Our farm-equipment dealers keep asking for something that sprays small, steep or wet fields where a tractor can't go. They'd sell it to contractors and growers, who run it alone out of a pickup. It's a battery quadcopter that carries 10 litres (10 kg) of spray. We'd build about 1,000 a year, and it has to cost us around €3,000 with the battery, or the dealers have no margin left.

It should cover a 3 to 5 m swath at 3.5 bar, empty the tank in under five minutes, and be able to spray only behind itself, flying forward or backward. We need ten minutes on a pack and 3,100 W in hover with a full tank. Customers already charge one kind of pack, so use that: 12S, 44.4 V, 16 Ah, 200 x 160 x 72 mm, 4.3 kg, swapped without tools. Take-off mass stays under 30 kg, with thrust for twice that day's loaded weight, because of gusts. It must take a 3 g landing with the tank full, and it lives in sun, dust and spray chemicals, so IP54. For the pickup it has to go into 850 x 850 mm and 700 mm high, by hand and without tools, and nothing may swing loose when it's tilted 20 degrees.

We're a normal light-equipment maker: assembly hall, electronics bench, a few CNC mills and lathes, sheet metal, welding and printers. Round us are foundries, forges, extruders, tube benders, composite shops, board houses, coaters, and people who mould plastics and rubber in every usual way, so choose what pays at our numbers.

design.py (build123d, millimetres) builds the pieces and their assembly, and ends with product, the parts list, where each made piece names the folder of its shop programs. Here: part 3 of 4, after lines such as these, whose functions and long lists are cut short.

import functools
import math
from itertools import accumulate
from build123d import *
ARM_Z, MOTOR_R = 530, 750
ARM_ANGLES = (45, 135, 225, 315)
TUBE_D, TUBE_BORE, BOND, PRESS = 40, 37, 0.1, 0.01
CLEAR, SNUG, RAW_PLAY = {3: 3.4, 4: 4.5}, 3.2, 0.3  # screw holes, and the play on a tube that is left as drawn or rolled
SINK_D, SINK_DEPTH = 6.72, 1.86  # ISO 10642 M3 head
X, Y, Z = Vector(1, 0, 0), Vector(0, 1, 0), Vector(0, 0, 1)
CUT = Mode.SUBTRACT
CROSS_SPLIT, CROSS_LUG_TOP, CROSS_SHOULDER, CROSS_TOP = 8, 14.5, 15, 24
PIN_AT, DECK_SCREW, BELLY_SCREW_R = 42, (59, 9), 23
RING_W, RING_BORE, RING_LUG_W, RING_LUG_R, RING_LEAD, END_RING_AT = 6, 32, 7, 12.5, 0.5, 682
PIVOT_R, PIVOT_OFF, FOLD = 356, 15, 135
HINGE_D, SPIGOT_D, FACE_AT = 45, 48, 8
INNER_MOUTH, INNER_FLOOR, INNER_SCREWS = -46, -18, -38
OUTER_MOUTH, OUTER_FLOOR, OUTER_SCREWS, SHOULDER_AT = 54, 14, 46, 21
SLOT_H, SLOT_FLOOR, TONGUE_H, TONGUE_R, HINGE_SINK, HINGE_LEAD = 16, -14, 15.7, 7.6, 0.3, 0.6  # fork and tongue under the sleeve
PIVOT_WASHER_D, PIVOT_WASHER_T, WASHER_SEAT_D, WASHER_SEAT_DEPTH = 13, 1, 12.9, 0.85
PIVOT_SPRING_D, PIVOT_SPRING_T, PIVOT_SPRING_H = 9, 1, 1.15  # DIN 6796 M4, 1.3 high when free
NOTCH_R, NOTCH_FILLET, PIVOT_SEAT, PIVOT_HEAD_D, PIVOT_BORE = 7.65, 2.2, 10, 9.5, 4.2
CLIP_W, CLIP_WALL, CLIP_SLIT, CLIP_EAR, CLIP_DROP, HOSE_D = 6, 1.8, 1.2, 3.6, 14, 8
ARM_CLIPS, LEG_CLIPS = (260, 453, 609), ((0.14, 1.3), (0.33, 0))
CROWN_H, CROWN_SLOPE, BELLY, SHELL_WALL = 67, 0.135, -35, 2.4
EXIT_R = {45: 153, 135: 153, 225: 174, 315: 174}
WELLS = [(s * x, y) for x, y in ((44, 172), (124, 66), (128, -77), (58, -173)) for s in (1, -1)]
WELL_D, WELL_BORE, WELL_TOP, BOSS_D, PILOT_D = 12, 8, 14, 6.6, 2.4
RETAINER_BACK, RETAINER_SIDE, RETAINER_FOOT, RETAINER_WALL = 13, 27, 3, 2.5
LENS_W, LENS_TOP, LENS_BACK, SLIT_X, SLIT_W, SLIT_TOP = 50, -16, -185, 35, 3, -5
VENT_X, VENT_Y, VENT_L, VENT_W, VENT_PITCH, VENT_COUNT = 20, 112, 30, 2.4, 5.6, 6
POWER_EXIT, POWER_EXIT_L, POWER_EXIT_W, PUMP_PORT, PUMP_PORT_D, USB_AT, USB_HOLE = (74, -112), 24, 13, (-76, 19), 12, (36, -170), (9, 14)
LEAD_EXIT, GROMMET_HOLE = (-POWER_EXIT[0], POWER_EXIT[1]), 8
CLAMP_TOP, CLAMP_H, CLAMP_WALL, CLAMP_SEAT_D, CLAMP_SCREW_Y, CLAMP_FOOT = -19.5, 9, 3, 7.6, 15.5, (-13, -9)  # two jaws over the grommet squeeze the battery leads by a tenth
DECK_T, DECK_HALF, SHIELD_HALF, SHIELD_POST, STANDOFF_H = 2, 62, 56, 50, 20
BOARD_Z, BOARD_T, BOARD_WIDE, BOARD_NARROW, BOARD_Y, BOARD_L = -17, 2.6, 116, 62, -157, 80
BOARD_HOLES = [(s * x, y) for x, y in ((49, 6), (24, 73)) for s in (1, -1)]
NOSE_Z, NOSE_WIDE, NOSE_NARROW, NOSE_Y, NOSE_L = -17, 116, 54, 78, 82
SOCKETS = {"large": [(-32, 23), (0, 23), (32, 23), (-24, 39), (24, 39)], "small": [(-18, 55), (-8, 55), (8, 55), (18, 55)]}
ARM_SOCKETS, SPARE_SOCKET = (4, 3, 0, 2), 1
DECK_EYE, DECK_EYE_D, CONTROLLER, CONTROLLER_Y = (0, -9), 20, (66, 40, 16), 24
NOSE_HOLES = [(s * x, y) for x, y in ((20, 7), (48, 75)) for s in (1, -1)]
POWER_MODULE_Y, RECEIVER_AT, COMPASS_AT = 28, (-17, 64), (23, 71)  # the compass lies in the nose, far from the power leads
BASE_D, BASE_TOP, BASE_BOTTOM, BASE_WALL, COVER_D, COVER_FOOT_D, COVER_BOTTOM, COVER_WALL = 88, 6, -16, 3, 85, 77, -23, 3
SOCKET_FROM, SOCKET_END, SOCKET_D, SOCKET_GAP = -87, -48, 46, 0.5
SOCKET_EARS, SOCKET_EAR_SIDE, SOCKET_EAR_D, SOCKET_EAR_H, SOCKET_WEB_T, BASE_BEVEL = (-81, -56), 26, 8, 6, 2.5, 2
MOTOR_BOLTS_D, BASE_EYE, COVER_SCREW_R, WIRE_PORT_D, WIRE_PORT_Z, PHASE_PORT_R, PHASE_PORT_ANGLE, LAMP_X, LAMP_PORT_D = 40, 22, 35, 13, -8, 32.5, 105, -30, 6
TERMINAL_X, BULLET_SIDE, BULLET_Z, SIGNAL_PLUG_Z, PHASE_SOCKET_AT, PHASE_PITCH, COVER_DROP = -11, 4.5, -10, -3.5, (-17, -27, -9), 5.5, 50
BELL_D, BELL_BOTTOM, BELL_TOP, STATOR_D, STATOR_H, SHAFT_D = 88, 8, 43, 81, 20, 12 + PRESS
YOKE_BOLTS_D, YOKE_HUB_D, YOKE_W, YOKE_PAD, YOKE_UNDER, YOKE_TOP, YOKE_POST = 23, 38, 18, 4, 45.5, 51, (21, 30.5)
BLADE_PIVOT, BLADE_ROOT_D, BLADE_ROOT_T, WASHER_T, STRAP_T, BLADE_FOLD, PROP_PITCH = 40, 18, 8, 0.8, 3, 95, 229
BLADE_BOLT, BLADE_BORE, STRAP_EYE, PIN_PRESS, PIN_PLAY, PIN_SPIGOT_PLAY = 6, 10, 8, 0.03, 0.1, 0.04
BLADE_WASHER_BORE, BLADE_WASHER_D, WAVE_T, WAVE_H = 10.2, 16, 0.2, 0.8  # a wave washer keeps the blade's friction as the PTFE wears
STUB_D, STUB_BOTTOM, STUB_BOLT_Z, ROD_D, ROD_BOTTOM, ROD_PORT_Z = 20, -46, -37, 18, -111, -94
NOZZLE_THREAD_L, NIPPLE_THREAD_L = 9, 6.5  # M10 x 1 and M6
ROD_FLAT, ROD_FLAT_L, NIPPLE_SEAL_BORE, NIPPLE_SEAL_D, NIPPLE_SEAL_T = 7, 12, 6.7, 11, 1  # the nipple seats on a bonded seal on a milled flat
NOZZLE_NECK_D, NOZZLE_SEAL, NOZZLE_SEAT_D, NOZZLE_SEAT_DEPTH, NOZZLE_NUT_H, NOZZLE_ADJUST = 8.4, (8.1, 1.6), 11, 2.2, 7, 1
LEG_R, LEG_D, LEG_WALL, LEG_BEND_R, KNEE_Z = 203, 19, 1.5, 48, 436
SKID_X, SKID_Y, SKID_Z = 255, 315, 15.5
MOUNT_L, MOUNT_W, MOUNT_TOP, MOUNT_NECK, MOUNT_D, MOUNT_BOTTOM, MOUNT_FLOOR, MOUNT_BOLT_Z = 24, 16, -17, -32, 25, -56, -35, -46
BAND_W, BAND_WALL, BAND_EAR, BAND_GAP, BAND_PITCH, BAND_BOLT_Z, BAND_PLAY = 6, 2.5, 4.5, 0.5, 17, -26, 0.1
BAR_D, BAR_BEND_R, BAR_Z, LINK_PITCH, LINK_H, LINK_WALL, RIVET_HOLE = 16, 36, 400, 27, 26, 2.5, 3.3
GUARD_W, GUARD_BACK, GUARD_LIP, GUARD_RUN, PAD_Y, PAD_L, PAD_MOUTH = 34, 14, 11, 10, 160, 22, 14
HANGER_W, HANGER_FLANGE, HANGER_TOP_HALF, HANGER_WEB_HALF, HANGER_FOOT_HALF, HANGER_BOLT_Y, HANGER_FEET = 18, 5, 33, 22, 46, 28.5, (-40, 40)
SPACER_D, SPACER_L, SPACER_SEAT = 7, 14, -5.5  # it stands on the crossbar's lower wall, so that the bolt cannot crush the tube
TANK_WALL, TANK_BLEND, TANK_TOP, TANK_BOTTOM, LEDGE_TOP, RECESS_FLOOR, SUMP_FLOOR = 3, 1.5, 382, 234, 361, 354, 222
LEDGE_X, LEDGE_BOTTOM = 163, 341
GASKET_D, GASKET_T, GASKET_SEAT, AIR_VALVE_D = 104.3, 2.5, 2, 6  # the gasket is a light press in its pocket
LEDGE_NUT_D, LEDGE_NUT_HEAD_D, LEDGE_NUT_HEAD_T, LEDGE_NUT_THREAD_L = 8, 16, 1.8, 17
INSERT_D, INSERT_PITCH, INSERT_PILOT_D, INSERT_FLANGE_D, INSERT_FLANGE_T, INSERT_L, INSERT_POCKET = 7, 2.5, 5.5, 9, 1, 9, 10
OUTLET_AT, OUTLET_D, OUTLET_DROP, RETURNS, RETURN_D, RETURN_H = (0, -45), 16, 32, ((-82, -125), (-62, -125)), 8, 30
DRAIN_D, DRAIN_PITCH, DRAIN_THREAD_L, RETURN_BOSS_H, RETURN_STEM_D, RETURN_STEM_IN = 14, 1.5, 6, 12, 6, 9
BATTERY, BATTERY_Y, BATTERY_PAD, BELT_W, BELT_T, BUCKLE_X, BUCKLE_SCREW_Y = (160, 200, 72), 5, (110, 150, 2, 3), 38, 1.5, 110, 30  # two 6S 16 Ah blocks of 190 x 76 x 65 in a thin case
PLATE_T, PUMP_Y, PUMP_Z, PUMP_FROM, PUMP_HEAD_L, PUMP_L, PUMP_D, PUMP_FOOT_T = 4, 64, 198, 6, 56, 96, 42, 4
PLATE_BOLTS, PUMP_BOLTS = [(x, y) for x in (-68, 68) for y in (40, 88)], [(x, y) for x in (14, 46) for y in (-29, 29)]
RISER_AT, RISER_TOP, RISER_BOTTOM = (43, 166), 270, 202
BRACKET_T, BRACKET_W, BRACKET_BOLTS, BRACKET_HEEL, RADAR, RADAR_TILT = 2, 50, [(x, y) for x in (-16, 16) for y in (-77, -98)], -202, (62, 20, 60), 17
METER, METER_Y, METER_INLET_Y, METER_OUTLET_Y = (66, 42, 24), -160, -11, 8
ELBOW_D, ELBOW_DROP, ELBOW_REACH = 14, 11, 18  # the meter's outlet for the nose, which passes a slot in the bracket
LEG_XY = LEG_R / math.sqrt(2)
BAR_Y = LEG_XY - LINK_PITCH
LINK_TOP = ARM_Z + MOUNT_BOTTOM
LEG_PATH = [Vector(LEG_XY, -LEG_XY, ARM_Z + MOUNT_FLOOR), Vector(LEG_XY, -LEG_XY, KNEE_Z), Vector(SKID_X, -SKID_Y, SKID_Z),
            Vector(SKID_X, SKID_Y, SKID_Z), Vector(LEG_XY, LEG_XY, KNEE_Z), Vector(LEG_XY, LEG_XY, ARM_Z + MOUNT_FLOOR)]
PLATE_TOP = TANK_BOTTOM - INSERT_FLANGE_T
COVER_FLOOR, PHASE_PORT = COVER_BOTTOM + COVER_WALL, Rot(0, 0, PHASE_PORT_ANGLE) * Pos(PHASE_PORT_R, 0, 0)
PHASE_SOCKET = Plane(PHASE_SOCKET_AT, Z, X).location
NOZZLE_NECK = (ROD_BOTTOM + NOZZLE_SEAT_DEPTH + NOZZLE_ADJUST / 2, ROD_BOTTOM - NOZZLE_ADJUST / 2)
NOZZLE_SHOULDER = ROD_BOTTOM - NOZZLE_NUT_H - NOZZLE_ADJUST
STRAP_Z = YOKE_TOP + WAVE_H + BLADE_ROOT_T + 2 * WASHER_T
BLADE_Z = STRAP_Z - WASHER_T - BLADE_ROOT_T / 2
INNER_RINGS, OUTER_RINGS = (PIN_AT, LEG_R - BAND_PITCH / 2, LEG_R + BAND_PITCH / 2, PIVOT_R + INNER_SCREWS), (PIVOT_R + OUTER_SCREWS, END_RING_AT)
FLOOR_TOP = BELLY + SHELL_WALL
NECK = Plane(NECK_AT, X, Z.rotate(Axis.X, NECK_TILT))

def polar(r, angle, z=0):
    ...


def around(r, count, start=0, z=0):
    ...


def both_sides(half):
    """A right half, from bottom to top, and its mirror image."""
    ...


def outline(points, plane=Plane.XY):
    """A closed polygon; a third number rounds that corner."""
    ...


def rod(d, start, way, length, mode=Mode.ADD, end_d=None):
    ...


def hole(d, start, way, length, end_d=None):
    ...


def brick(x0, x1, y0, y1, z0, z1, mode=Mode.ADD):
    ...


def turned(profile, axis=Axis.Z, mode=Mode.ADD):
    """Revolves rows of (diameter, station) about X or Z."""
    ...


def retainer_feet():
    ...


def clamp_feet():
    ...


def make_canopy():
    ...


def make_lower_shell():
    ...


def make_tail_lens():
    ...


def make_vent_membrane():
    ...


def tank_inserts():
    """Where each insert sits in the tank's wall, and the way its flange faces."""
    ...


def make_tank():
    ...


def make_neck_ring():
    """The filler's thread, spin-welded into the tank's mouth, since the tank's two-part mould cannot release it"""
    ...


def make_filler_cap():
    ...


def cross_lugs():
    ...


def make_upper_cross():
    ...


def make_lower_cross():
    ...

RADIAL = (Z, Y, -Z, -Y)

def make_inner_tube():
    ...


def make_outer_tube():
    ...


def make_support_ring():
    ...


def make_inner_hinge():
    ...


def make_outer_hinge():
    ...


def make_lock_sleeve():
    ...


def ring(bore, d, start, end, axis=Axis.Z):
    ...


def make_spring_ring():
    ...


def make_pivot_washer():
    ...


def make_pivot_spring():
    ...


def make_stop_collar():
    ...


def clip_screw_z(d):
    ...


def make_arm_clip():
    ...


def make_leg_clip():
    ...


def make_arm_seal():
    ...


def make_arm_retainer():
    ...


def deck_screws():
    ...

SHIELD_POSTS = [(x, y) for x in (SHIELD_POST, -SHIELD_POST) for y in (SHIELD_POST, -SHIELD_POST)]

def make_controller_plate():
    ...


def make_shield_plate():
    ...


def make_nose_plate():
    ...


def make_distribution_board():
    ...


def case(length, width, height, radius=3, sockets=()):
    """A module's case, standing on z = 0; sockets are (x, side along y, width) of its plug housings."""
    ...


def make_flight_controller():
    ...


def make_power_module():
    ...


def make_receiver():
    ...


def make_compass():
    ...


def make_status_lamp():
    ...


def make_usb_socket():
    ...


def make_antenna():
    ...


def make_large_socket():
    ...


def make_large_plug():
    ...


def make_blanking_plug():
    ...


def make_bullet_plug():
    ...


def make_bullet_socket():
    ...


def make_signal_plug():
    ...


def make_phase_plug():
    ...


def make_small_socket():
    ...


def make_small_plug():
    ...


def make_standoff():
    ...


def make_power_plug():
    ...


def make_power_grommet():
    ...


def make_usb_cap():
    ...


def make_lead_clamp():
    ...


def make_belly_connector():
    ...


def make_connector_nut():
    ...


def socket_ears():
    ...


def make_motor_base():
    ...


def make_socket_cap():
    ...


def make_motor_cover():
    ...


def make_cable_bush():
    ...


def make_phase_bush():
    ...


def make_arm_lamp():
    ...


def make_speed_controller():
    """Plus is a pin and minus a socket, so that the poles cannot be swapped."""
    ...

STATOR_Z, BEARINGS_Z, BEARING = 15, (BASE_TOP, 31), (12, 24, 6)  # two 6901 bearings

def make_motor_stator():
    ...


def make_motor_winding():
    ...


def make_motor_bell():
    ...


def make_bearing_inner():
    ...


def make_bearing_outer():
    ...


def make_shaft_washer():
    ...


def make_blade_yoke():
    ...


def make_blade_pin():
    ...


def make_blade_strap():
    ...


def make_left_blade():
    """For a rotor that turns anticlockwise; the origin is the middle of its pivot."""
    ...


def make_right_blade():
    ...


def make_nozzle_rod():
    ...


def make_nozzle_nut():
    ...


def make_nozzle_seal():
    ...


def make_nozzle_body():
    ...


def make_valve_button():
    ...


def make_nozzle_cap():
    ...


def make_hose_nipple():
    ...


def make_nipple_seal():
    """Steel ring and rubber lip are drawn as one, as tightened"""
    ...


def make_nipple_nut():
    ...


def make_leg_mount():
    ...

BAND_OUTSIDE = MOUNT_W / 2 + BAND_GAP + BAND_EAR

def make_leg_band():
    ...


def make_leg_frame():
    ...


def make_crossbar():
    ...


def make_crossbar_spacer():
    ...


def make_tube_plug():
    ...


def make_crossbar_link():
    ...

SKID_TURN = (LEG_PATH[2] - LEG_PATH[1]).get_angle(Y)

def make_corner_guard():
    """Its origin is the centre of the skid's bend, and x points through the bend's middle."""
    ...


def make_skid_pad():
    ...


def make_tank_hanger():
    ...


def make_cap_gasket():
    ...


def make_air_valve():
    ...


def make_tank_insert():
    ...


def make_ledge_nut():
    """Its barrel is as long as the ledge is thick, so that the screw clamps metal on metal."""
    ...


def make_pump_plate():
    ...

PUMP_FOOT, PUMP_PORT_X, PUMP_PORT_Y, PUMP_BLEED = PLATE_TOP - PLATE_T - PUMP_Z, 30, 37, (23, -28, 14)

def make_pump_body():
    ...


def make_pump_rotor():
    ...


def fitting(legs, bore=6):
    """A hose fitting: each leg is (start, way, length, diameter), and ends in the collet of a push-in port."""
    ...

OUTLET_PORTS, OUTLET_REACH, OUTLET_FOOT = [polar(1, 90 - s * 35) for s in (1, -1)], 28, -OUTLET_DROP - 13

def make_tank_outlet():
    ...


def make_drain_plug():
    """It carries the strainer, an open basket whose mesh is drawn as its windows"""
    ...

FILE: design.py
def make_return_boss():
    """Round, so that it spins clear of its neighbour while it is welded."""
    seat = RETURN_BOSS_H - RETURN_STEM_IN
    with BuildPart() as boss:
        turned([(4, -TANK_WALL), (RETURN_D, -TANK_WALL), (RETURN_D, 0), (12, 0), (12, RETURN_BOSS_H - 2), (10, RETURN_BOSS_H), (RETURN_STEM_D, RETURN_BOSS_H), (RETURN_STEM_D, seat), (4, seat)])
    return boss.part


def make_return_elbow():
    seat = RETURN_BOSS_H - RETURN_STEM_IN
    with BuildPart() as elbow:
        turned([(0, seat), (RETURN_STEM_D + PRESS, seat), (RETURN_STEM_D + PRESS, RETURN_BOSS_H + 1), (9, RETURN_BOSS_H + 1), (9, RETURN_H - 9), (12.6, RETURN_H - 8), (12.6, RETURN_H + 6.5, 2), (0, RETURN_H + 6.5)])
        add(fitting([((0, 0, RETURN_H), -Y, 18, 11)], 4))
        rod(6, Z * (RETURN_H + 2), -X, 11)  # the bleed button
        hole(4, Z * seat, Z, RETURN_H - seat)
        hole(4, (0, 0, RETURN_H), -Y, 18)
    return elbow.part


def make_riser_tee():
    top = RISER_TOP - PLATE_TOP
    with BuildPart() as tee:
        turned([(0, -PLATE_T - 8), (12, -PLATE_T - 8), (12, 0), (17, 0), (17, 6), (9, 7), (9, top - 22), (15, top - 21), (15, top), (0, top)])
        add(fitting([((0, 0, top), s * X, 24, 14) for s in (1, -1)]))
        hole(6, (0, 0, top), -Z, 80)
        hole(6, (-24, 0, top), X, 48)
    return tee.part


def make_riser_elbow():
    bottom = RISER_BOTTOM - PLATE_TOP
    with BuildPart() as elbow:
        turned([(0, bottom - 8), (17, bottom - 8, 3), (17, -PLATE_T), (12, -PLATE_T), (12, -PLATE_T - 10), (0, -PLATE_T - 10)])
        add(fitting([((0, 0, bottom), -Y, 24, 14)]))
        hole(6, (0, 0, bottom), Z, -bottom)
        hole(6, (0, 0, bottom), -Y, 24)
    return elbow.part


BRACKET_BEND, BRACKET_R, BRACKET_FROM, BRACKET_RISE, RADAR_SCREWS, METER_SCREWS = 90 + RADAR_TILT, 3, -71, 52, [(-16, 34), (16, 34)], [(-16, METER_Y), (16, METER_Y)]
BRACKET_HOLES, BRACKET_SLOT = ((BRACKET_BOLTS, CLEAR[4]), (METER_SCREWS, CLEAR[3])), (METER_Y + METER_INLET_Y + ELBOW_REACH / 2, ELBOW_REACH, ELBOW_D + 1)
BRACKET_AXIS = Axis((0, BRACKET_HEEL, BRACKET_T + BRACKET_R), X)
RADAR_SEAT = Plane(BRACKET_AXIS.position + (Z * -(BRACKET_T + BRACKET_R)).rotate(Axis.X, -BRACKET_BEND), X, (-Z).rotate(Axis.X, -BRACKET_BEND))


def make_radar_bracket():
    with BuildPart() as bracket:
        brick(-BRACKET_W / 2, BRACKET_W / 2, BRACKET_HEEL, BRACKET_FROM, 0, BRACKET_T)
        revolve(bracket.faces().sort_by(Axis.Y)[0], Axis(BRACKET_AXIS.position, -X), BRACKET_BEND)
        extrude(outline(both_sides([(BRACKET_W / 2, 0), (BRACKET_W / 2, BRACKET_RISE)]), RADAR_SEAT), -BRACKET_T)
        for points, d in BRACKET_HOLES:
            for x, y in points:
                hole(d, (x, y, 0), Z, BRACKET_T)
        with BuildSketch():
            with Locations((0, BRACKET_SLOT[0])):
                SlotCenterToCenter(*BRACKET_SLOT[1:], rotation=90)
        extrude(amount=BRACKET_T, mode=CUT)
        for p in RADAR_SCREWS:
            hole(CLEAR[3], RADAR_SEAT.from_local_coords(p), -RADAR_SEAT.z_dir, BRACKET_T)
    return bracket.part


def make_radar():
    w, thick, h = RADAR
    with BuildPart() as radar:
        extrude(outline(both_sides([(w / 2, -7, 2), (w / 2, h - 7, 2), (11, h - 7), (7, h - 3)])), thick)
        for x, y in RADAR_SCREWS:
            hole(3, (x, y, 0), Z, 6)
    return radar.part


def make_flow_meter():
    """One channel runs from the left inlet to the two side outlets, the other from the right inlet to the elbow underneath."""
    w, depth, h = METER
    inlet, outlet, elbow = Vector(0, METER_INLET_Y, h / 2), Vector(0, METER_OUTLET_Y, h / 2), Vector(0, METER_INLET_Y, -ELBOW_DROP)
    with BuildPart() as meter:
        add(case(w, depth, h))
        rod(ELBOW_D, (0, METER_INLET_Y, 0), -Z, ELBOW_DROP + ELBOW_D / 2)
        add(fitting([*((p + X * (s * (w / 2 - 1)), X * s, 16, 16) for p in (inlet, outlet) for s in (1, -1)), (elbow, Y, ELBOW_REACH, ELBOW_D - 1)]))
        for start, way, length in ((outlet - X * w, X, 2 * w), (inlet - X * 24, -X, w), (inlet - X * 24, Y, METER_OUTLET_Y - METER_INLET_Y), (inlet, X, w), (inlet, -Z, h / 2 + ELBOW_DROP), (elbow, Y, ELBOW_REACH)):
            hole(6, start, way, length)
        for x, y in METER_SCREWS:
            hole(3, (x, y - METER_Y, 0), Z, 6)
    return meter.part


def make_battery_pad():
    with BuildPart() as pad:
        with BuildSketch():
            RectangleRounded(*BATTERY_PAD[:2], BATTERY_PAD[3])
        extrude(amount=BATTERY_PAD[2])
    return pad.part


BATTERY_TOP, BATTERY_PORT_Y = RECESS_FLOOR + BATTERY_PAD[2] + BATTERY[2], -84


def make_battery():
    with BuildPart() as battery:
        Box(*BATTERY, align=(Align.CENTER, Align.CENTER, Align.MIN))
        fillet(battery.edges(), 5)
        brick(-15, 15, BATTERY_PORT_Y - 6, BATTERY_PORT_Y + 6, BATTERY[2] - 12, BATTERY[2], CUT)
    return battery.part


def make_battery_plug():
    with BuildPart() as plug:
        add(case(34, 16, 20))
        brick(-15, 15, -6 - PRESS, 6 + PRESS, -11, 0)
    return plug.part


def make_battery_strap():
    edge = BATTERY[0] / 2
    under = [(BUCKLE_X + 6.2, TANK_TOP, 2), (BUCKLE_X - 6.2, TANK_TOP), (edge - 1, BATTERY_TOP)]
    over = [(BUCKLE_X + 6.2, TANK_TOP + 5.7, 2), (BUCKLE_X - 8, TANK_TOP + 5.7), (edge - 0.4, BATTERY_TOP + BELT_T)]
    with BuildPart() as strap:
        extrude(outline([*both_sides(under), *both_sides(over)[::-1]], Plane.XZ), BELT_W / 2, both=True)
        for x in (BUCKLE_X, -BUCKLE_X):  # each end is folded back round its loop
            brick(x - 4.7, x + 4.7, -BELT_W, BELT_W, TANK_TOP + BELT_T, TANK_TOP + 4.2, CUT)
    return strap.part


def make_strap_loop():
    with BuildPart() as loop:
        with BuildSketch():
            SlotCenterToCenter(2 * BUCKLE_SCREW_Y, 9, rotation=90)
        extrude(amount=3)
        brick(-5, 5, -BELT_W / 2 - 1, BELT_W / 2 + 1, 0, BELT_T - INSERT_FLANGE_T, CUT)
        for s in (1, -1):
            hole(5, (0, s * BUCKLE_SCREW_Y, 0), Z, 3)
    return loop.part


# Standard parts

@functools.cache
def screw(kind, d, length):
    with BuildPart() as part:
        if kind == "cap":  # ISO 4762
            head, top = {3: 5.5, 4: 7}[d], d
            rows = [(d, 0), (head, 0), (head, top - 0.3), (head - 0.6, top)]
        elif kind == "button":  # ISO 7380
            head, top = 1.9 * d, 0.55 * d
            rows = [(d, 0), (head, 0), (head, 0.1 * d), (0.75 * head, 0.38 * d), (0.5 * head, top)]
        elif kind == "sunk":  # ISO 10642
            top, rows = 0, [(d, -SINK_DEPTH), (SINK_D, 0)]
        else:  # pan-head tapping screw
            top, rows = 2.4, [(d, 0), (5.5, 0), (5.5, 1.4), (3.6, 2.4)]
        turned([(0, -length), (0.78 * d, -length), (d, 0.12 * d - length), *rows, (0, top)])
        with BuildSketch(Plane.XY.offset(top)):
            RegularPolygon((0.4 if kind == "cap" else 0.32) * d, 6, major_radius=False)
        extrude(amount=-0.4 * d, mode=CUT)
    return part.part


@functools.cache
def nut(d):
    flats, height, top = {3: (5.5, 2.4, 4), 4: (7, 3.2, 5)}[d]  # ISO 10511
    with BuildPart() as part:
        with BuildSketch():
            RegularPolygon(flats / 2, 6, major_radius=False)
        extrude(amount=height)
        rod(0.95 * flats, Z * height, Z, top - height, end_d=0.8 * flats)
        hole(d, (0, 0, 0), Z, top)
    return part.part


def make_washer():
    return ring(4.3, 9, 0, WASHER_T)  # ISO 7089


def make_blade_washer():
    return ring(BLADE_WASHER_BORE, BLADE_WASHER_D, 0, WASHER_T)


def make_blade_spring():
    def waved(d):
        rise = (WAVE_H - WAVE_T) / 2
        return Edge.make_spline([polar(d / 2, a, rise + rise * math.cos(math.radians(3 * a))) for a in range(0, 360, 10)], periodic=True)

    with BuildPart() as washer:
        extrude(Face.make_surface_from_curves(waved(BLADE_WASHER_BORE), waved(BLADE_WASHER_D)), WAVE_T, dir=Z)
    return washer.part


def make_rivet():
    with BuildPart() as rivet:
        turned([(2, 1.3), (4.3, 1.1), (6.7, 0.45), (6.7, 0), (3.2, 0), (3.2, -7.4), (2, -7.4)])
    return rivet.part


# Places

def at(point, way=Z, x=None):
    """A place at point whose z looks along way."""
    return Location(Plane(point, x, way) if x else Plane(point, z_dir=way))


HUB = Pos(0, 0, ARM_Z)
ARMS = [HUB * Rot(0, 0, a) for a in ARM_ANGLES]
HINGES = [arm * Pos(PIVOT_R, 0, 0) for arm in ARMS]
MOTORS = [arm * Pos(MOTOR_R, 0, 0) for arm in ARMS]
PROPS = [motor * Rot(0, 0, 90) for motor in MOTORS]
BLADES = [prop * Rot(0, 0, a) * Pos(BLADE_PIVOT, 0, 0) for prop in PROPS for a in (0, 180)]
SPIN = (1, -1, 1, -1)  # neighbours turn opposite ways, as flight needs
MOUNTS = [arm * Pos(LEG_R, 0, 0) for arm in ARMS]
BANDS = [mount * Pos(s * BAND_PITCH / 2, 0, 0) for mount in MOUNTS for s in (-1, 1)]
CLIPS = [arm * Pos(r, 0, 0) for arm in ARMS for r in ARM_CLIPS]
SIDES = [Rot(0, 0, 0), Rot(0, 0, 180)]
LINKS = [side * Pos(LEG_XY, s * LEG_XY, LINK_TOP - LINK_H / 2) * Rot(90 + 90 * s, 0, 0) for side in SIDES for s in (-1, 1)]
HANGERS = [side * Pos(LEG_XY, 0, LEDGE_TOP) for side in SIDES]
PUMPS = [Pos(0, PUMP_Y, PUMP_Z) * side * Pos(PUMP_FROM, 0, 0) for side in SIDES]  # the left pump's head is turned round, so that both draw from the tail
BRACKET = Pos(0, 0, PLATE_TOP - BRACKET_T)
BOARD = HUB * Pos(0, BOARD_Y, BOARD_Z)
LARGE = [BOARD * Pos(x, y, BOARD_T) for x, y in SOCKETS["large"]]
SMALL = [BOARD * Pos(x, y, BOARD_T) * Rot(0, 0, 90) for x, y in SOCKETS["small"]]
NOSE = HUB * Pos(0, NOSE_Y, NOSE_Z)
DECK_TOP = CROSS_TOP + DECK_T
LUGS = [HUB * Rot(0, 0, 45) * Pos(p + Z * CROSS_LUG_TOP) for p in cross_lugs()]
HANGER_BOLTS = [side * Pos(LEG_XY, s * HANGER_BOLT_Y, BAR_Z) for side in SIDES for s in (1, -1)]
PACK = Pos(0, BATTERY_Y, RECESS_FLOOR + BATTERY_PAD[2])
NIPPLES = [motor * at((-ROD_FLAT - NIPPLE_SEAL_T, 0, ROD_PORT_Z), -X) for motor in MOTORS]
CLAMP = HUB * Pos(*LEAD_EXIT, CLAMP_TOP)
OUTLET = Pos(*OUTLET_AT, SUMP_FLOOR)


def on_leg(s, f, outward):
    """A hose clip's place on the right frame's tail (-1) or nose (1) leg, so far down from the knee and turned so far outward."""
    knee, foot = (Vector(p.X, -s * p.Y, p.Z) for p in LEG_PATH[1:3])
    down = (foot - knee).normalized()
    out = Vector(outward, -s, 0)
    return at(knee + (foot - knee) * f, down * out.dot(down) - out, down)


def on_corner(s):
    knee, foot = (Vector(p.X, -s * p.Y, p.Z) for p in LEG_PATH[1:3])
    up, along = (knee - foot).normalized(), Y * -s
    inward = (up + along).normalized()
    return at(foot + inward * (LEG_BEND_R / math.cos(math.radians(SKID_TURN / 2))), up.cross(along), -inward)


LEG_CLIP_PLACES = [side * on_leg(s, *clip) for side in SIDES for s in (-1, 1) for clip in LEG_CLIPS]
CLIP_BOLTS = [*(clip * Pos(0, 0, clip_screw_z(TUBE_D)) for clip in CLIPS), *(clip * Pos(0, 0, clip_screw_z(LEG_D)) for clip in LEG_CLIP_PLACES)]
GUARDS = [side * on_corner(s) for side in SIDES for s in (-1, 1)]
PADS = [side * at((SKID_X, s * PAD_Y, SKID_Z), Y, -X) for side in SIDES for s in (-1, 1)]

if __name__ == "__main__":
    made = functools.cache(lambda maker: maker())

    def put(maker, *places):
        shape = made(maker) if callable(maker) else maker
        return [place * shape for place in places]

    def each(places, *shifts):
        return [place * shift for place in places for shift in shifts]

    assembly = Compound(children=[
        *put(make_lower_cross, HUB * Rot(0, 0, 45) * Rot(180, 0, 0)),  # Lower cross
        *put(make_upper_cross, HUB * Rot(0, 0, 45)),  # Upper cross
        *put(make_washer, *LUGS, *each(HANGER_BOLTS, Pos(0, 0, SPACER_SEAT + SPACER_L)), *each(HANGERS, *(Pos(0, y, HANGER_FLANGE) for y in HANGER_FEET)), *(at((*p, PLATE_TOP - PLATE_T), -Z) for p in PLATE_BOLTS)),  # Washer
        *put(screw("cap", 4, 30), *each(LUGS, Pos(0, 0, WASHER_T))),  # Cross screw
        *put(screw("sunk", 3, 10), *each(ARMS, Pos(PIN_AT, 0, CROSS_TOP))),  # Tube screw
        *put(make_inner_tube, *ARMS),  # Inner tube
        *put(make_outer_tube, *ARMS),  # Outer tube
        *put(make_support_ring, *each(ARMS, *(Pos(r, 0, 0) for r in (*INNER_RINGS, *OUTER_RINGS)))),  # Support ring
        *put(make_inner_hinge, *HINGES),  # Inner hinge
        *put(make_outer_hinge, *HINGES),  # Outer hinge
        *put(screw("sunk", 3, 10), *each(HINGES, *(at(X * x + way * (HINGE_D / 2 - HINGE_SINK), way) for x in (INNER_SCREWS, OUTER_SCREWS) for way in RADIAL))),  # Hinge screw
        *put(screw("cap", 4, 25), *each(HINGES, Pos(0, PIVOT_OFF, PIVOT_SEAT + PIVOT_SPRING_H))),  # Pivot screw
        *put(make_pivot_spring, *each(HINGES, Pos(0, PIVOT_OFF, PIVOT_SEAT))),  # Pivot spring
        *put(make_pivot_washer, *each(HINGES, *(at((0, PIVOT_OFF, s * (TONGUE_H / 2 - WASHER_SEAT_DEPTH)), Z * s) for s in (-1, 1)))),  # Pivot washer
        *put(make_lock_sleeve, *HINGES),  # Lock sleeve
        *put(make_spring_ring, *HINGES),  # Spring ring
        *put(make_stop_collar, *HINGES),  # Stop collar
        *put(make_arm_clip, *CLIPS),  # Arm clip
        *put(screw("button", 3, 12), *each(CLIP_BOLTS, at(Y * CLIP_EAR, Y))),  # Clip screw
        *put(nut(3), *each(CLIP_BOLTS, at(-Y * CLIP_EAR, -Y, X))),  # Clip nut
        *put(make_arm_seal, *(arm * Pos(r + 1, 0, 0) for arm, r in zip(ARMS, EXIT_R.values()))),  # Arm seal
        *put(make_arm_retainer, *(arm * Pos(r - RETAINER_BACK, 0, 0) for arm, r in zip(ARMS, EXIT_R.values()))),  # Arm retainer
        *put(screw("tapping", 2.9, 9.5), *(HUB * Pos(p + Z * RETAINER_FOOT) for p in retainer_feet())),  # Retainer screw
        *put(make_lower_shell, HUB),  # Lower shell
        *put(screw("cap", 3, 12), *(HUB * at(p, -Z) for p in around(BELLY_SCREW_R, 4, 0, -CROSS_TOP - 3))),  # Belly screw
        *put(make_canopy, HUB),  # Canopy
        *put(screw("tapping", 2.9, 9.5), *(HUB * at((*p, WELL_TOP - SHELL_WALL), -Z) for p in WELLS)),  # Canopy screw
        *put(make_tail_lens, HUB),  # Tail lens
        *put(make_vent_membrane, HUB * Pos(0, VENT_Y, FLOOR_TOP)),  # Vent membrane
        *put(make_status_lamp, HUB * Pos(0, LENS_BACK + 5, FLOOR_TOP)),  # Status lamp
        *put(make_usb_socket, HUB * Pos(*USB_AT, FLOOR_TOP)),  # USB socket
        *put(make_usb_cap, HUB * Pos(*USB_AT, BELLY)),  # USB cap
        *put(make_power_plug, HUB * Pos(*POWER_EXIT, BELLY)),  # Power exit plug
        *put(make_power_grommet, HUB * Pos(*LEAD_EXIT, BELLY)),  # Power grommet
        *put(make_lead_clamp, *each([CLAMP], *SIDES)),  # Lead clamp
        *put(screw("button", 3, 12), *(CLAMP * at((CLAMP_WALL, s * CLAMP_SCREW_Y, -CLAMP_H / 2), X) for s in (1, -1))),  # Clamp screw
        *put(nut(3), *(CLAMP * at((-CLAMP_WALL, s * CLAMP_SCREW_Y, -CLAMP_H / 2), -X, Z) for s in (1, -1))),  # Clamp nut
        *put(screw("tapping", 2.9, 9.5), *(HUB * Pos(p + Z * CLAMP_TOP) for p in clamp_feet())),  # Clamp foot screw
        *put(make_belly_connector, HUB * Pos(*PUMP_PORT, BELLY)),  # Belly connector
        *put(make_connector_nut, HUB * Pos(*PUMP_PORT, FLOOR_TOP)),  # Connector nut
        *put(make_distribution_board, BOARD),  # Distribution board
        *put(screw("tapping", 2.9, 9.5), *(BOARD * Pos(*p, BOARD_T) for p in BOARD_HOLES), *(NOSE * Pos(*p, DECK_T) for p in NOSE_HOLES)),  # Board screw
        *put(make_large_socket, *LARGE),  # Large socket
        *put(make_large_plug, *(LARGE[k] for k in ARM_SOCKETS)),  # Large plug
        *put(make_blanking_plug, LARGE[SPARE_SOCKET]),  # Blanking plug
        *put(make_small_socket, *SMALL),  # Small socket
        *put(make_small_plug, *SMALL),  # Small plug
        *put(make_nose_plate, NOSE),  # Nose plate
        *put(make_power_module, NOSE * Pos(0, POWER_MODULE_Y, DECK_T)),  # Power module
        *put(make_receiver, NOSE * Pos(*RECEIVER_AT, DECK_T)),  # Receiver
        *put(make_compass, NOSE * Pos(*COMPASS_AT, DECK_T)),  # Compass
        *put(make_controller_plate, HUB * Pos(0, 0, CROSS_TOP)),  # Controller plate
        *put(screw("button", 3, 6), *(HUB * Pos(p + Z * DECK_TOP) for p in deck_screws())),  # Deck screw
        *put(make_standoff, *(HUB * Pos(*p, DECK_TOP) for p in SHIELD_POSTS)),  # Standoff
        *put(screw("button", 3, 6), *(HUB * at((*p, z), way) for z, way in ((CROSS_TOP, -Z), (DECK_TOP + STANDOFF_H + DECK_T, Z)) for p in SHIELD_POSTS)),  # Standoff screw
        *put(make_flight_controller, HUB * Pos(0, CONTROLLER_Y, DECK_TOP)),  # Flight controller
        *put(make_shield_plate, HUB * Pos(0, 0, DECK_TOP + STANDOFF_H)),  # Shield plate
        *put(make_antenna, HUB * Pos(0, 8, DECK_TOP + STANDOFF_H + DECK_T)),  # Satellite antenna
        *put(make_bullet_socket, *each(MOTORS, Pos(TERMINAL_X, BULLET_SIDE, BULLET_Z))),  # Bullet socket
        *put(make_bullet_plug, *each(MOTORS, Pos(TERMINAL_X, -BULLET_SIDE, BULLET_Z))),  # Bullet plug
        *put(make_signal_plug, *each(MOTORS, Pos(TERMINAL_X, 0, SIGNAL_PLUG_Z))),  # Signal plug
        *put(make_phase_plug, *each(MOTORS, PHASE_SOCKET)),  # Phase plug
        *put(make_motor_base, *MOTORS),  # Motor base
        *put(make_cable_bush, *each(MOTORS, Pos(SOCKET_END, 0, WIRE_PORT_Z))),  # Cable bush

        *put(make_phase_bush, *each(MOTORS, PHASE_PORT * Pos(0, 0, BASE_TOP))),  # Phase bush
        *put(make_socket_cap, *MOTORS),  # Socket cap
        *put(screw("cap", 3, 12), *each(MOTORS, *(Pos(*p, SOCKET_GAP + SOCKET_EAR_H) for p in socket_ears()))),  # Socket screw
        *put(screw("sunk", 3, 10), *each(ARMS, Pos(END_RING_AT, 0, SOCKET_D / 2 - HINGE_SINK))),  # Levelling screw
        *put(make_motor_cover, *MOTORS),  # Motor cover
        *put(screw("button", 3, 12), *each(MOTORS, *(at(p, -Z) for p in around(COVER_SCREW_R, 4, 45, COVER_BOTTOM)))),  # Cover screw
        *put(make_speed_controller, *MOTORS),  # Speed controller
        *put(make_arm_lamp, *each(MOTORS, Pos(LAMP_X, 0, COVER_BOTTOM))),  # Arm lamp
        *put(make_motor_stator, *MOTORS),  # Motor stator
        *put(make_motor_winding, *MOTORS),  # Motor winding
        *put(screw("button", 4, 8), *each(MOTORS, *(at(p, -Z) for p in around(MOTOR_BOLTS_D / 2, 4, 45, BASE_TOP - BASE_WALL)))),  # Motor screw
        *put(make_bearing_outer, *each(MOTORS, *(Pos(0, 0, z) for z in BEARINGS_Z))),  # Bearing outer ring
        *put(make_bearing_inner, *each(MOTORS, *(Pos(0, 0, z) for z in BEARINGS_Z))),  # Bearing inner ring
        *put(make_motor_bell, *PROPS),  # Motor bell
        *put(make_shaft_washer, *each(MOTORS, Pos(0, 0, BASE_TOP))),  # Shaft washer
        *put(screw("button", 4, 8), *each(MOTORS, at((0, 0, BASE_TOP - 1.5), -Z))),  # Shaft screw
        *put(make_blade_yoke, *PROPS),  # Blade yoke
        *put(screw("cap", 3, 8), *each(PROPS, *(Pos(p) for p in around(YOKE_BOLTS_D / 2, 4, 45, BELL_TOP + YOKE_PAD)))),  # Yoke screw
        *put(make_blade_pin, *BLADES),  # Blade pin
        *put(make_blade_strap, *each(PROPS, Pos(0, 0, STRAP_Z))),  # Blade strap
        *put(screw("button", BLADE_BOLT, 12), *each(BLADES, Pos(0, 0, STRAP_Z + STRAP_T))),  # Blade bolt
        *put(make_blade_spring, *each(BLADES, Pos(0, 0, YOKE_TOP))),  # Blade spring
        *put(make_blade_washer, *each(BLADES, Pos(0, 0, YOKE_TOP + WAVE_H), Pos(0, 0, STRAP_Z - WASHER_T))),  # Blade washer
        *put(make_left_blade, *each([b for k, b in enumerate(BLADES) if SPIN[k // 2] > 0], Pos(0, 0, BLADE_Z))),  # Left blade
        *put(make_right_blade, *each([b for k, b in enumerate(BLADES) if SPIN[k // 2] < 0], Pos(0, 0, BLADE_Z))),  # Right blade
        *put(make_nozzle_rod, *MOTORS),  # Nozzle rod
        *put(screw("button", 3, 25), *each(MOTORS, at((0, STUB_D / 2 + 0.2, STUB_BOLT_Z), Y))),  # Rod bolt
        *put(nut(3), *each(MOTORS, at((0, -STUB_D / 2 - 0.25, STUB_BOLT_Z), -Y))),  # Rod nut
        *put(make_nozzle_body, *MOTORS),  # Nozzle body
        *put(make_nozzle_nut, *MOTORS),  # Nozzle nut
        *put(make_nozzle_seal, *each(MOTORS, Pos(0, 0, ROD_BOTTOM + NOZZLE_SEAT_DEPTH - NOZZLE_SEAL[1] / 2 - 0.2))),  # Nozzle seal
        *put(make_valve_button, *MOTORS),  # Valve button
        *put(make_nozzle_cap, *MOTORS),  # Nozzle cap
        *put(make_nipple_seal, *NIPPLES),  # Nipple seal
        *put(make_hose_nipple, *NIPPLES),  # Hose nipple
        *put(make_nipple_nut, *NIPPLES),  # Nipple nut
        *put(make_leg_mount, *MOUNTS),  # Leg mount
        *put(make_leg_band, *BANDS),  # Leg band
        *put(screw("cap", 3, 30), *each(BANDS, at((0, BAND_OUTSIDE, BAND_BOLT_Z), Y))),  # Band bolt
        *put(nut(3), *each(BANDS, at((0, -BAND_OUTSIDE, BAND_BOLT_Z), -Y))),  # Band nut
        *put(screw("cap", 4, 35), *each(MOUNTS, at((0, MOUNT_D / 2, MOUNT_BOLT_Z), Y))),  # Leg bolt
        *put(nut(4), *each(MOUNTS, at((0, -MOUNT_D / 2, MOUNT_BOLT_Z), -Y))),  # Leg nut
        *put(make_leg_frame, *SIDES),  # Leg frame
        *put(make_crossbar, *each(SIDES, Pos(LEG_XY, 0, 0))),  # Crossbar
        *put(make_tube_plug, *each(SIDES, *(Pos(LEG_XY, s * BAR_Y, LINK_TOP) for s in (-1, 1)))),  # Tube plug
        *put(make_crossbar_link, *LINKS),  # Crossbar link
        *put(make_rivet, *each(LINKS, at((LEG_D / 2 + LINK_WALL, 0, 0), X), at((BAR_D / 2 + LINK_WALL, LINK_PITCH, 0), X))),  # Rivet
        *put(make_corner_guard, *GUARDS),  # Corner guard
        *put(make_skid_pad, *PADS),  # Skid pad
        *put(make_leg_clip, *LEG_CLIP_PLACES),  # Leg clip
        *put(make_tank_hanger, *HANGERS),  # Tank hanger
        *put(make_crossbar_spacer, *HANGER_BOLTS),  # Crossbar spacer
        *put(screw("cap", 4, 25), *each(HANGER_BOLTS, Pos(0, 0, SPACER_SEAT + SPACER_L + WASHER_T))),  # Hanger bolt
        *put(screw("button", 4, 16), *each(HANGERS, *(Pos(0, y, HANGER_FLANGE + WASHER_T) for y in HANGER_FEET))),  # Hanger screw
        *put(make_ledge_nut, *each(HANGERS, *(Pos(0, y, LEDGE_BOTTOM - LEDGE_TOP) for y in HANGER_FEET))),  # Ledge nut
        *put(make_tank, Pos()),  # Tank
        *put(make_tank_insert, *(at(*place) for place in tank_inserts())),  # Tank insert
        *put(make_neck_ring, NECK.location),  # Neck ring
        *put(make_cap_gasket, NECK.offset(GASKET_SEAT - GASKET_T).location),  # Cap gasket
        *put(make_filler_cap, NECK.location),  # Filler cap
        *put(make_air_valve, NECK.offset(GASKET_SEAT).location),  # Air valve
        *put(make_tank_outlet, OUTLET),  # Tank outlet
        *put(make_drain_plug, OUTLET * Pos(0, 0, OUTLET_FOOT)),  # Drain plug
        *put(make_return_boss, *(Pos(*p, TANK_TOP) for p in RETURNS)),  # Return boss
        *put(make_return_elbow, *(Pos(*p, TANK_TOP) for p in RETURNS)),  # Return elbow
        *put(make_pump_plate, Pos(0, 0, PLATE_TOP - PLATE_T)),  # Pump plate
        *put(screw("button", 4, 10), *(at((*p, PLATE_TOP - PLATE_T - WASHER_T), -Z) for p in PLATE_BOLTS), *(BRACKET * at((*p, 0), -Z) for p in BRACKET_BOLTS)),  # Plate screw
        *put(make_pump_body, *PUMPS),  # Pump body
        *put(make_pump_rotor, *PUMPS),  # Pump rotor
        *put(screw("cap", 4, 8), *each(PUMPS, *(at((*p, PUMP_FOOT - PUMP_FOOT_T), -Z) for p in PUMP_BOLTS))),  # Pump screw
        *put(make_riser_tee, Pos(*RISER_AT, PLATE_TOP)),  # Riser tee
        *put(make_riser_elbow, Pos(*RISER_AT, PLATE_TOP)),  # Riser elbow
        *put(make_radar_bracket, BRACKET),  # Radar bracket
        *put(make_radar, BRACKET * RADAR_SEAT.location),  # Radar
        *put(make_flow_meter, Pos(0, METER_Y, PLATE_TOP)),  # Flow meter
        *put(screw("button", 3, 6), *(BRACKET * RADAR_SEAT.location * at((*p, -BRACKET_T), -Z) for p in RADAR_SCREWS), *(BRACKET * at((*p, 0), -Z) for p in METER_SCREWS)),  # Sensor screw
        *put(make_battery_pad, Pos(0, BATTERY_Y, RECESS_FLOOR)),  # Battery pad
        *put(make_battery, PACK),  # Battery
        *put(make_battery_plug, PACK * Pos(0, BATTERY_PORT_Y, BATTERY[2])),  # Battery plug
        *put(make_battery_strap, Pos(0, BATTERY_Y, 0)),  # Battery strap
        *put(make_strap_loop, *(Pos(s * BUCKLE_X, BATTERY_Y, TANK_TOP + INSERT_FLANGE_T) for s in (1, -1))),  # Strap loop
        *put(screw("button", 4, 10), *(Pos(Vector(p) + Z * (INSERT_FLANGE_T + 3)) for p, _ in tank_inserts()[-4:])),  # Loop screw
    ])

    def names(piece, *numbers):
        return [f"{piece}-{n}" for n in numbers]

    def of(piece, k, count=1, first=0, last=None):
        """The copies of a piece that belong to arm or side k, which has count of them."""
        return names(piece, *range(k * count + 1, (k + 1) * count + 1))[first:last]

    def one(piece, k=0):
        return f"{piece}-{k + 1}"

    def point(place, x=0, y=0, z=0):
        return [round(v, 3) for v in (place * Pos(x, y, z)).position]

    def way(place, x=0, y=0, z=0):
        return [round(a - b, 5) for a, b in zip((place * Pos(x, y, z)).position, place.position)]

    def thread(d, pitch, start, end, male=False):
        return {"male": male, "d": d, "pitch": pitch, "from": list(start), "to": list(end)}

    def shop(name, material, finish, **more):
        return {name: {"folder": name.lower().replace(" ", "_"), "material": material, "finish": finish, **more}}

    def sold(name, what, material, finish, grams, **more):
        return {name: {"bought": what, "material": material, "finish": finish, "grams": grams, **more}}

    ALLOY, CASTING, BLACK, RED, BLACKENED = "aluminium 6061-T6", "aluminium A380", "#2b2b2d paint", "#f5120f plastic", "#38383a stainless steel"
    DARK, MILKY, RUBBER, ANODISED = "#262628 plastic", "#d6d6d6 plastic", "black rubber", "#2b2b2d anodised aluminium"
    MOTOR, PUMP, NOZZLE = "wound stator 81 x 20 on its carrier, 100 KV, 52 V 80 A", "brushless pump motor 48 V 60 W with diaphragm head, 5 L/min, 3.5 bar, IP67", "flat fan nozzle 110-015 with check valve and bayonet cap"
    NIPPLE, STRAP = "hose nipple M6 with clamping nut, 8 mm hose", "hook-and-loop strap 38 mm, its halves sewn to two footman loops"
    DRAIN = "spin-weld tank outlet with two push-in ports for 12 mm hose, and a sealed drain plug that carries the strainer"
    # Screws, nuts and washers are A2 stainless, most of them blackened. Machine screws without a lock nut are set with medium thread-locker.
    standard = {"ISO4762 M4x35": ("Leg bolt",), "ISO4762 M4x30": ("Cross screw",), "ISO4762 M4x25": ("Pivot screw", "Hanger bolt"), "ISO4762 M4x8": ("Pump screw",), "ISO4762 M3x30": ("Band bolt",), "ISO4762 M3x12": ("Socket screw", "Belly screw"),
                "ISO4762 M3x8": ("Yoke screw",), "ISO10642 M3x10": ("Tube screw", "Hinge screw", "Levelling screw"), "ISO7380 M3x6": ("Deck screw", "Standoff screw", "Sensor screw"),
                "ISO7380 M3x12": ("Clip screw", "Cover screw", "Clamp screw"), "ISO7380 M3x25": ("Rod bolt",), "ISO7380 M4x8": ("Motor screw", "Shaft screw"), "ISO7380 M4x10": ("Plate screw", "Loop screw"),
                "ISO7380 M4x16": ("Hanger screw",), "ISO7380 M6x12": ("Blade bolt",), "TAPPING 2.9x9.5": ("Retainer screw", "Canopy screw", "Board screw", "Clamp foot screw"), "ISO10511 M3": ("Rod nut", "Band nut", "Clip nut", "Clamp nut"),
                "ISO10511 M4": ("Leg nut",), "ISO7089 M4": ("Washer",), "BEARING 6901": ("Bearing outer ring", "Bearing inner ring")}
    pieces = {
        **shop("Lower cross", ALLOY, ANODISED), **shop("Upper cross", ALLOY, ANODISED),
        **shop("Support ring", CASTING, BLACK),
        **shop("Inner hinge", ALLOY, ANODISED),
        **shop("Outer hinge", ALLOY, ANODISED),
        **shop("Lock sleeve", ALLOY, ANODISED),
        **shop("Stop collar", ALLOY, ANODISED),
        **shop("Arm clip", "PA6", DARK), **shop("Leg clip", "PA6", DARK),
        **shop("Arm seal", "rubber EPDM", RUBBER), **shop("Arm retainer", CASTING, BLACK),
        **shop("Lower shell", "ASA", RED), **shop("Canopy", "ASA", RED), **shop("Tail lens", "PC", "#6e6365 plastic"),
        **shop("USB cap", "rubber EPDM", RUBBER), **shop("Power exit plug", "rubber EPDM", RUBBER), **shop("Power grommet", "rubber EPDM", RUBBER),
        **shop("Distribution board", "FR4", "black plastic"), **shop("Lead clamp", "PA6", DARK),
        **shop("Nose plate", "phenolic laminate", DARK), **shop("Controller plate", "phenolic laminate", DARK), **shop("Shield plate", "phenolic laminate", "#1f9a48 plastic"),
        **shop("Motor base", CASTING, BLACK), **shop("Socket cap", CASTING, BLACK), **shop("Motor cover", CASTING, BLACK),
        **shop("Blade yoke", ALLOY, ANODISED), **shop("Blade pin", "stainless steel 303", "stainless steel"), **shop("Blade strap", ALLOY, ANODISED), **shop("Nozzle rod", ALLOY, ANODISED),
        **shop("Leg mount", ALLOY, ANODISED), **shop("Leg band", CASTING, BLACK),
        **shop("Leg frame", "aluminium 6063-T6", ANODISED), **shop("Crossbar", "aluminium 6063-T6", ANODISED), **shop("Crossbar link", "aluminium 6063-T6", ANODISED),
        **shop("Corner guard", "rubber EPDM", RUBBER), **shop("Skid pad", "rubber EPDM", RUBBER), **shop("Tank hanger", ALLOY, ANODISED),
        **shop("Tank", "HDPE", MILKY), **shop("Neck ring", "HDPE", MILKY), **shop("Filler cap", "PP", DARK), **shop("Cap gasket", "rubber FKM", RUBBER),
        **shop("Pump plate", "aluminium 5052-H32", ANODISED), **shop("Radar bracket", "aluminium 5052-H32", ANODISED), **shop("Battery pad", "rubber EPDM", RUBBER),
        **{name: {"bought": size, **({} if size.startswith("BEARING") else {"material": "stainless steel 304", "finish": "stainless steel" if name in ("Socket screw", "Cross screw") else BLACKENED})} for size, group in standard.items() for name in group},
        **sold("Inner tube", "roll-wrapped carbon fibre tube 40 x 37, outside ground to h9, cut and drilled, 306 long", "carbon fibre", "#303032 plastic", 86),
        **sold("Outer tube", "roll-wrapped carbon fibre tube 40 x 37, outside ground to h9, cut and drilled, 332 long", "carbon fibre", "#303032 plastic", 93),
        **sold("Pivot washer", "graphite-filled nylon thrust washer 4.2 x 13 x 1", "PA6", "black plastic", 0.15),
        **sold("Pivot spring", "conical spring washer DIN 6796 M4, 4.3 x 9 x 1, 1.3 high free, 2 kN as fitted", "stainless spring steel", "stainless steel", 0.4),
        **sold("Blade washer", "carbon-filled PTFE thrust washer 10.2 x 16 x 0.8", "PTFE", DARK, 0.2),
        **sold("Blade spring", "wave spring washer 10 x 16 x 0.2, for 10 mm shaft, 1.2 high free, 30 N as fitted", "stainless spring steel", "stainless steel", 0.2, flexible=True),
        **sold("Crossbar spacer", "aluminium spacer sleeve 4.3 x 7 x 14", "aluminium", ANODISED, 0.9),
        **sold("Vent membrane", "self-adhesive vent membrane 78 x 38, IP67", "polyester", "black plastic", 0.5),
        **sold("Air valve", "press-in two-way duckbill and umbrella air valve for a 6 mm hole, opens inward at 10 mbar and outward at 20", "rubber FKM", RUBBER, 0.3),
        **sold("Spring ring", "split crimped spring ring for a 45 mm shaft, 3 wide, of 0.2 strip", "stainless spring steel", "stainless steel", 0.7, flexible=True),
        **sold("Status lamp", "flight status LED module 5 V 1 W", "PC", "white plastic", 8),
        **sold("USB socket", "USB-C service socket with lead", "PBT", DARK, 8),
        **sold("Belly connector", "sealed panel connector M12, 4 poles 5 A and 6 signal pins, with plug", "PA6", DARK, 14, threads=[thread(PUMP_PORT_D, 1, (0, 0, 0), (0, 0, 10), True)]),
        **sold("Connector nut", "thin panel nut M12 x 1", "brass", "brass", 1.5, threads=[thread(PUMP_PORT_D, 1, (0, 0, 0), (0, 0, 3))]),
        **sold("Cable bush", "slit rubber cable bush for a 13 mm hole", "rubber", RUBBER, 0.6), **sold("Tube plug", "rubber end plug for 16 x 1.5 tube", "rubber", RUBBER, 1),
        **sold("Phase bush", "slit oval rubber cable bush for a 22 x 12 mm slot", "rubber", RUBBER, 1.2),
        **sold("Large socket", "XT90 board socket, 90 A", "PA6", "yellow plastic", 7), **sold("Large plug", "XT90 cable plug, 90 A", "PA6", "yellow plastic", 7),
        **sold("Blanking plug", "insulating dust plug for an XT90 socket", "PA6", DARK, 1.5),
        **sold("Bullet socket", "shrouded 5.5 mm bullet socket, 100 A", "PA6", DARK, 3), **sold("Bullet plug", "shrouded 5.5 mm bullet plug, 100 A", "PA6", DARK, 3),
        **sold("Signal plug", "keyed cable plug, 3 poles", "PA6", DARK, 0.6), **sold("Phase plug", "keyed motor plug, 3 poles with 4 mm contacts, 75 A", "PA6", DARK, 6),
        **sold("Small socket", "XT30 board socket, 15 A", "PA6", "yellow plastic", 1), **sold("Small plug", "XT30 cable plug, 15 A", "PA6", "yellow plastic", 1),
        **sold("Power module", "power module 22 to 60 V in, 5 V 3 A out, with voltage sensing", "aluminium", DARK, 35),
        **sold("Receiver", "radio receiver 2.4 GHz, 5 V 0.7 W", "ABS", DARK, 17),
        **sold("Flight controller", "spraying flight controller with inertial sensors and barometer, 5 V 3 W", "aluminium", DARK, 87),
        **sold("Satellite antenna", "satellite receiver, 5 V 0.5 W", "ABS", DARK, 40),
        **sold("Compass", "three-axis compass module, 5 V 0.1 W", "ABS", DARK, 5),
        **sold("Standoff", "brass pillar M3 x 20, tapped through", "brass", "brass", 3.3, threads=[thread(3, 0.5, (0, 0, 0), (0, 0, STANDOFF_H))]),
        **sold("Speed controller", "sensorless brushless speed controller 52 V 80 A, potted, with sockets for supply, signal and motor", "FR4", "#1d5a33 plastic", 70),
        **sold("Arm lamp", "navigation LED lamp 12 V 1 W, sealed", "PC", "white plastic", 7),
        **sold("Motor stator", MOTOR, "electrical steel", "steel", 260, threads=[thread(4, 0.7, p, p + Z * 7) for p in around(MOTOR_BOLTS_D / 2, 4, 45, BASE_TOP)]),
        **sold("Motor winding", MOTOR, "copper", "copper", 130),
        **sold("Motor bell", "outrunner motor rotor 88 mm, 42 magnets, 12 mm shaft and propeller pilot", "steel", BLACK, 215,
               threads=[thread(4, 0.7, (0, 0, BASE_TOP), (0, 0, BASE_TOP + 10)), *(thread(3, 0.5, p, p - Z * 5.2) for p in around(YOKE_BOLTS_D / 2, 4, 45, BELL_TOP))]),
        **sold("Shaft washer", "large washer 4.3 x 15 x 1.5", "stainless steel", "stainless steel", 1.9),
        **sold("Left blade", "folding propeller blade 30 x 9 inch, 10 mm eye, anticlockwise", "carbon-filled nylon", "#333335 plastic", 70),
        **sold("Right blade", "folding propeller blade 30 x 9 inch, 10 mm eye, clockwise", "carbon-filled nylon", "#333335 plastic", 70),
        **sold("Nozzle body", NOZZLE, "acetal", DARK, 32, threads=[thread(10, 1, Z * NOZZLE_NECK[0], Z * (ROD_BOTTOM + NOZZLE_THREAD_L), True), thread(10, 1, Z * NOZZLE_SHOULDER, Z * NOZZLE_NECK[1], True)]),
        **sold("Nozzle nut", "square-flanged lock nut M10 x 1", "acetal", DARK, 2, threads=[thread(10, 1, Z * ROD_BOTTOM, Z * (ROD_BOTTOM - NOZZLE_NUT_H))]),
        "Nozzle seal": {"bought": "ORING 8.1x1.6", "material": "rubber FKM", "finish": RUBBER},
        **sold("Nipple seal", "bonded seal M6, 6.7 x 11 x 1, stainless ring with FKM lip", "stainless steel 316", "stainless steel", 0.35),
        **sold("Valve button", NOZZLE, "acetal", "#e08a2e plastic", 1), **sold("Nozzle cap", NOZZLE, "acetal", "#1f8a24 plastic", 7),
        **sold("Hose nipple", NIPPLE, "stainless steel 316", BLACKENED, 4.5, threads=[thread(6, 1, (0, 0, 0), (0, 0, -NIPPLE_THREAD_L), True)]), **sold("Nipple nut", NIPPLE, "brass", "brass", 6),
        **sold("Rivet", "blind rivet 3.2 x 10, dome, stainless", "stainless steel", BLACKENED, 0.6),
        **sold("Tank insert", "self-tapping flanged insert M4 for soft plastics, outer thread 7 x 2.5, 9 long", "stainless steel 316", "stainless steel", 1.8,
               threads=[thread(4, 0.7, Z * INSERT_FLANGE_T, Z * -INSERT_L), thread(INSERT_D, -INSERT_PITCH, (0, 0, 0), Z * -INSERT_L, True)]),
        **sold("Ledge nut", "sleeve nut M4 x 20, barrel 8, flat head 16, hexagon socket 4", "stainless steel 316", "stainless steel", 8.5,
               threads=[thread(4, 0.7, Z * (LEDGE_TOP - LEDGE_BOTTOM), Z * (LEDGE_TOP - LEDGE_BOTTOM - LEDGE_NUT_THREAD_L))]),
        **sold("Tank outlet", DRAIN, "HDPE", DARK, 24, threads=[thread(DRAIN_D, DRAIN_PITCH, Z * OUTLET_FOOT, Z * (OUTLET_FOOT + DRAIN_THREAD_L + 1))]),
        **sold("Drain plug", DRAIN, "PP", DARK, 4, threads=[thread(DRAIN_D, DRAIN_PITCH, (0, 0, 0), Z * DRAIN_THREAD_L, True)]),
        **sold("Return boss", "spin-weld boss with a push-in port for a 6 mm stem", "HDPE", DARK, 1.5),
        **sold("Return elbow", "stem elbow with 4 bar relief valve and bleed button, push-in port for 6 mm hose", "PP", DARK, 5),
        **sold("Riser tee", "push-in bulkhead tee M12, 8 mm hose", "acetal", DARK, 12, threads=[thread(12, 1, (0, 0, -PLATE_T), (0, 0, -PLATE_T - 8), True)]),
        **sold("Riser elbow", "push-in elbow M12 female, 8 mm hose", "acetal", DARK, 9, threads=[thread(12, 1, (0, 0, -PLATE_T), (0, 0, -PLATE_T - 10))]),
        **sold("Pump body", PUMP, "PA6", DARK, 300), **sold("Pump rotor", PUMP, "steel", "steel", 90),
        **sold("Radar", "obstacle radar 24 GHz, 48 V 2 W", "ABS", "#2f2f31 plastic", 95, threads=[thread(3, 0.5, (*p, 0), (*p, 6)) for p in RADAR_SCREWS]),
        **sold("Flow meter", "two-channel turbine flow meter 5 V, 8 mm hose, one channel with an outlet tee", "acetal", DARK, 60, threads=[thread(3, 0.5, (x, 0, 0), (x, 0, 6)) for x, _ in METER_SCREWS]),
        **sold("Battery", "hard-cased lithium polymer battery pack 12S 44.4 V 16 Ah 25 C, with 250 A slow fuse, protection board and thermistor", "lithium polymer", "#bdbdbd plastic", 4300),
        **sold("Battery plug", "right-angle anti-spark battery plug, 250 A, 400 A for 10 s", "PA6", DARK, 40),
        **sold("Battery strap", STRAP, "fabric", "dark grey fabric", 14),
        **sold("Strap loop", STRAP, "stainless steel", "stainless steel", 9),
    }

    UP, DOWN = [0, 0, 1], [0, 0, -1]

    def step(copies, source, travel, **more):
        return {"put": [copies] if isinstance(copies, str) else copies, "from": source, "travel": travel, **more}

    def group(name, first, *steps):
        return {"group": name, "steps": [{"put": [first] if isinstance(first, str) else first}, *steps]}

    def blade(k):
        return one("Left blade" if SPIN[k // 2] > 0 else "Right blade", k // 4 * 2 + k % 2)

    bodies, joins, joints, stops, drives, inner_arms, outer_arms, propellers = {"frame": []}, [], [], [], [], [], [], []
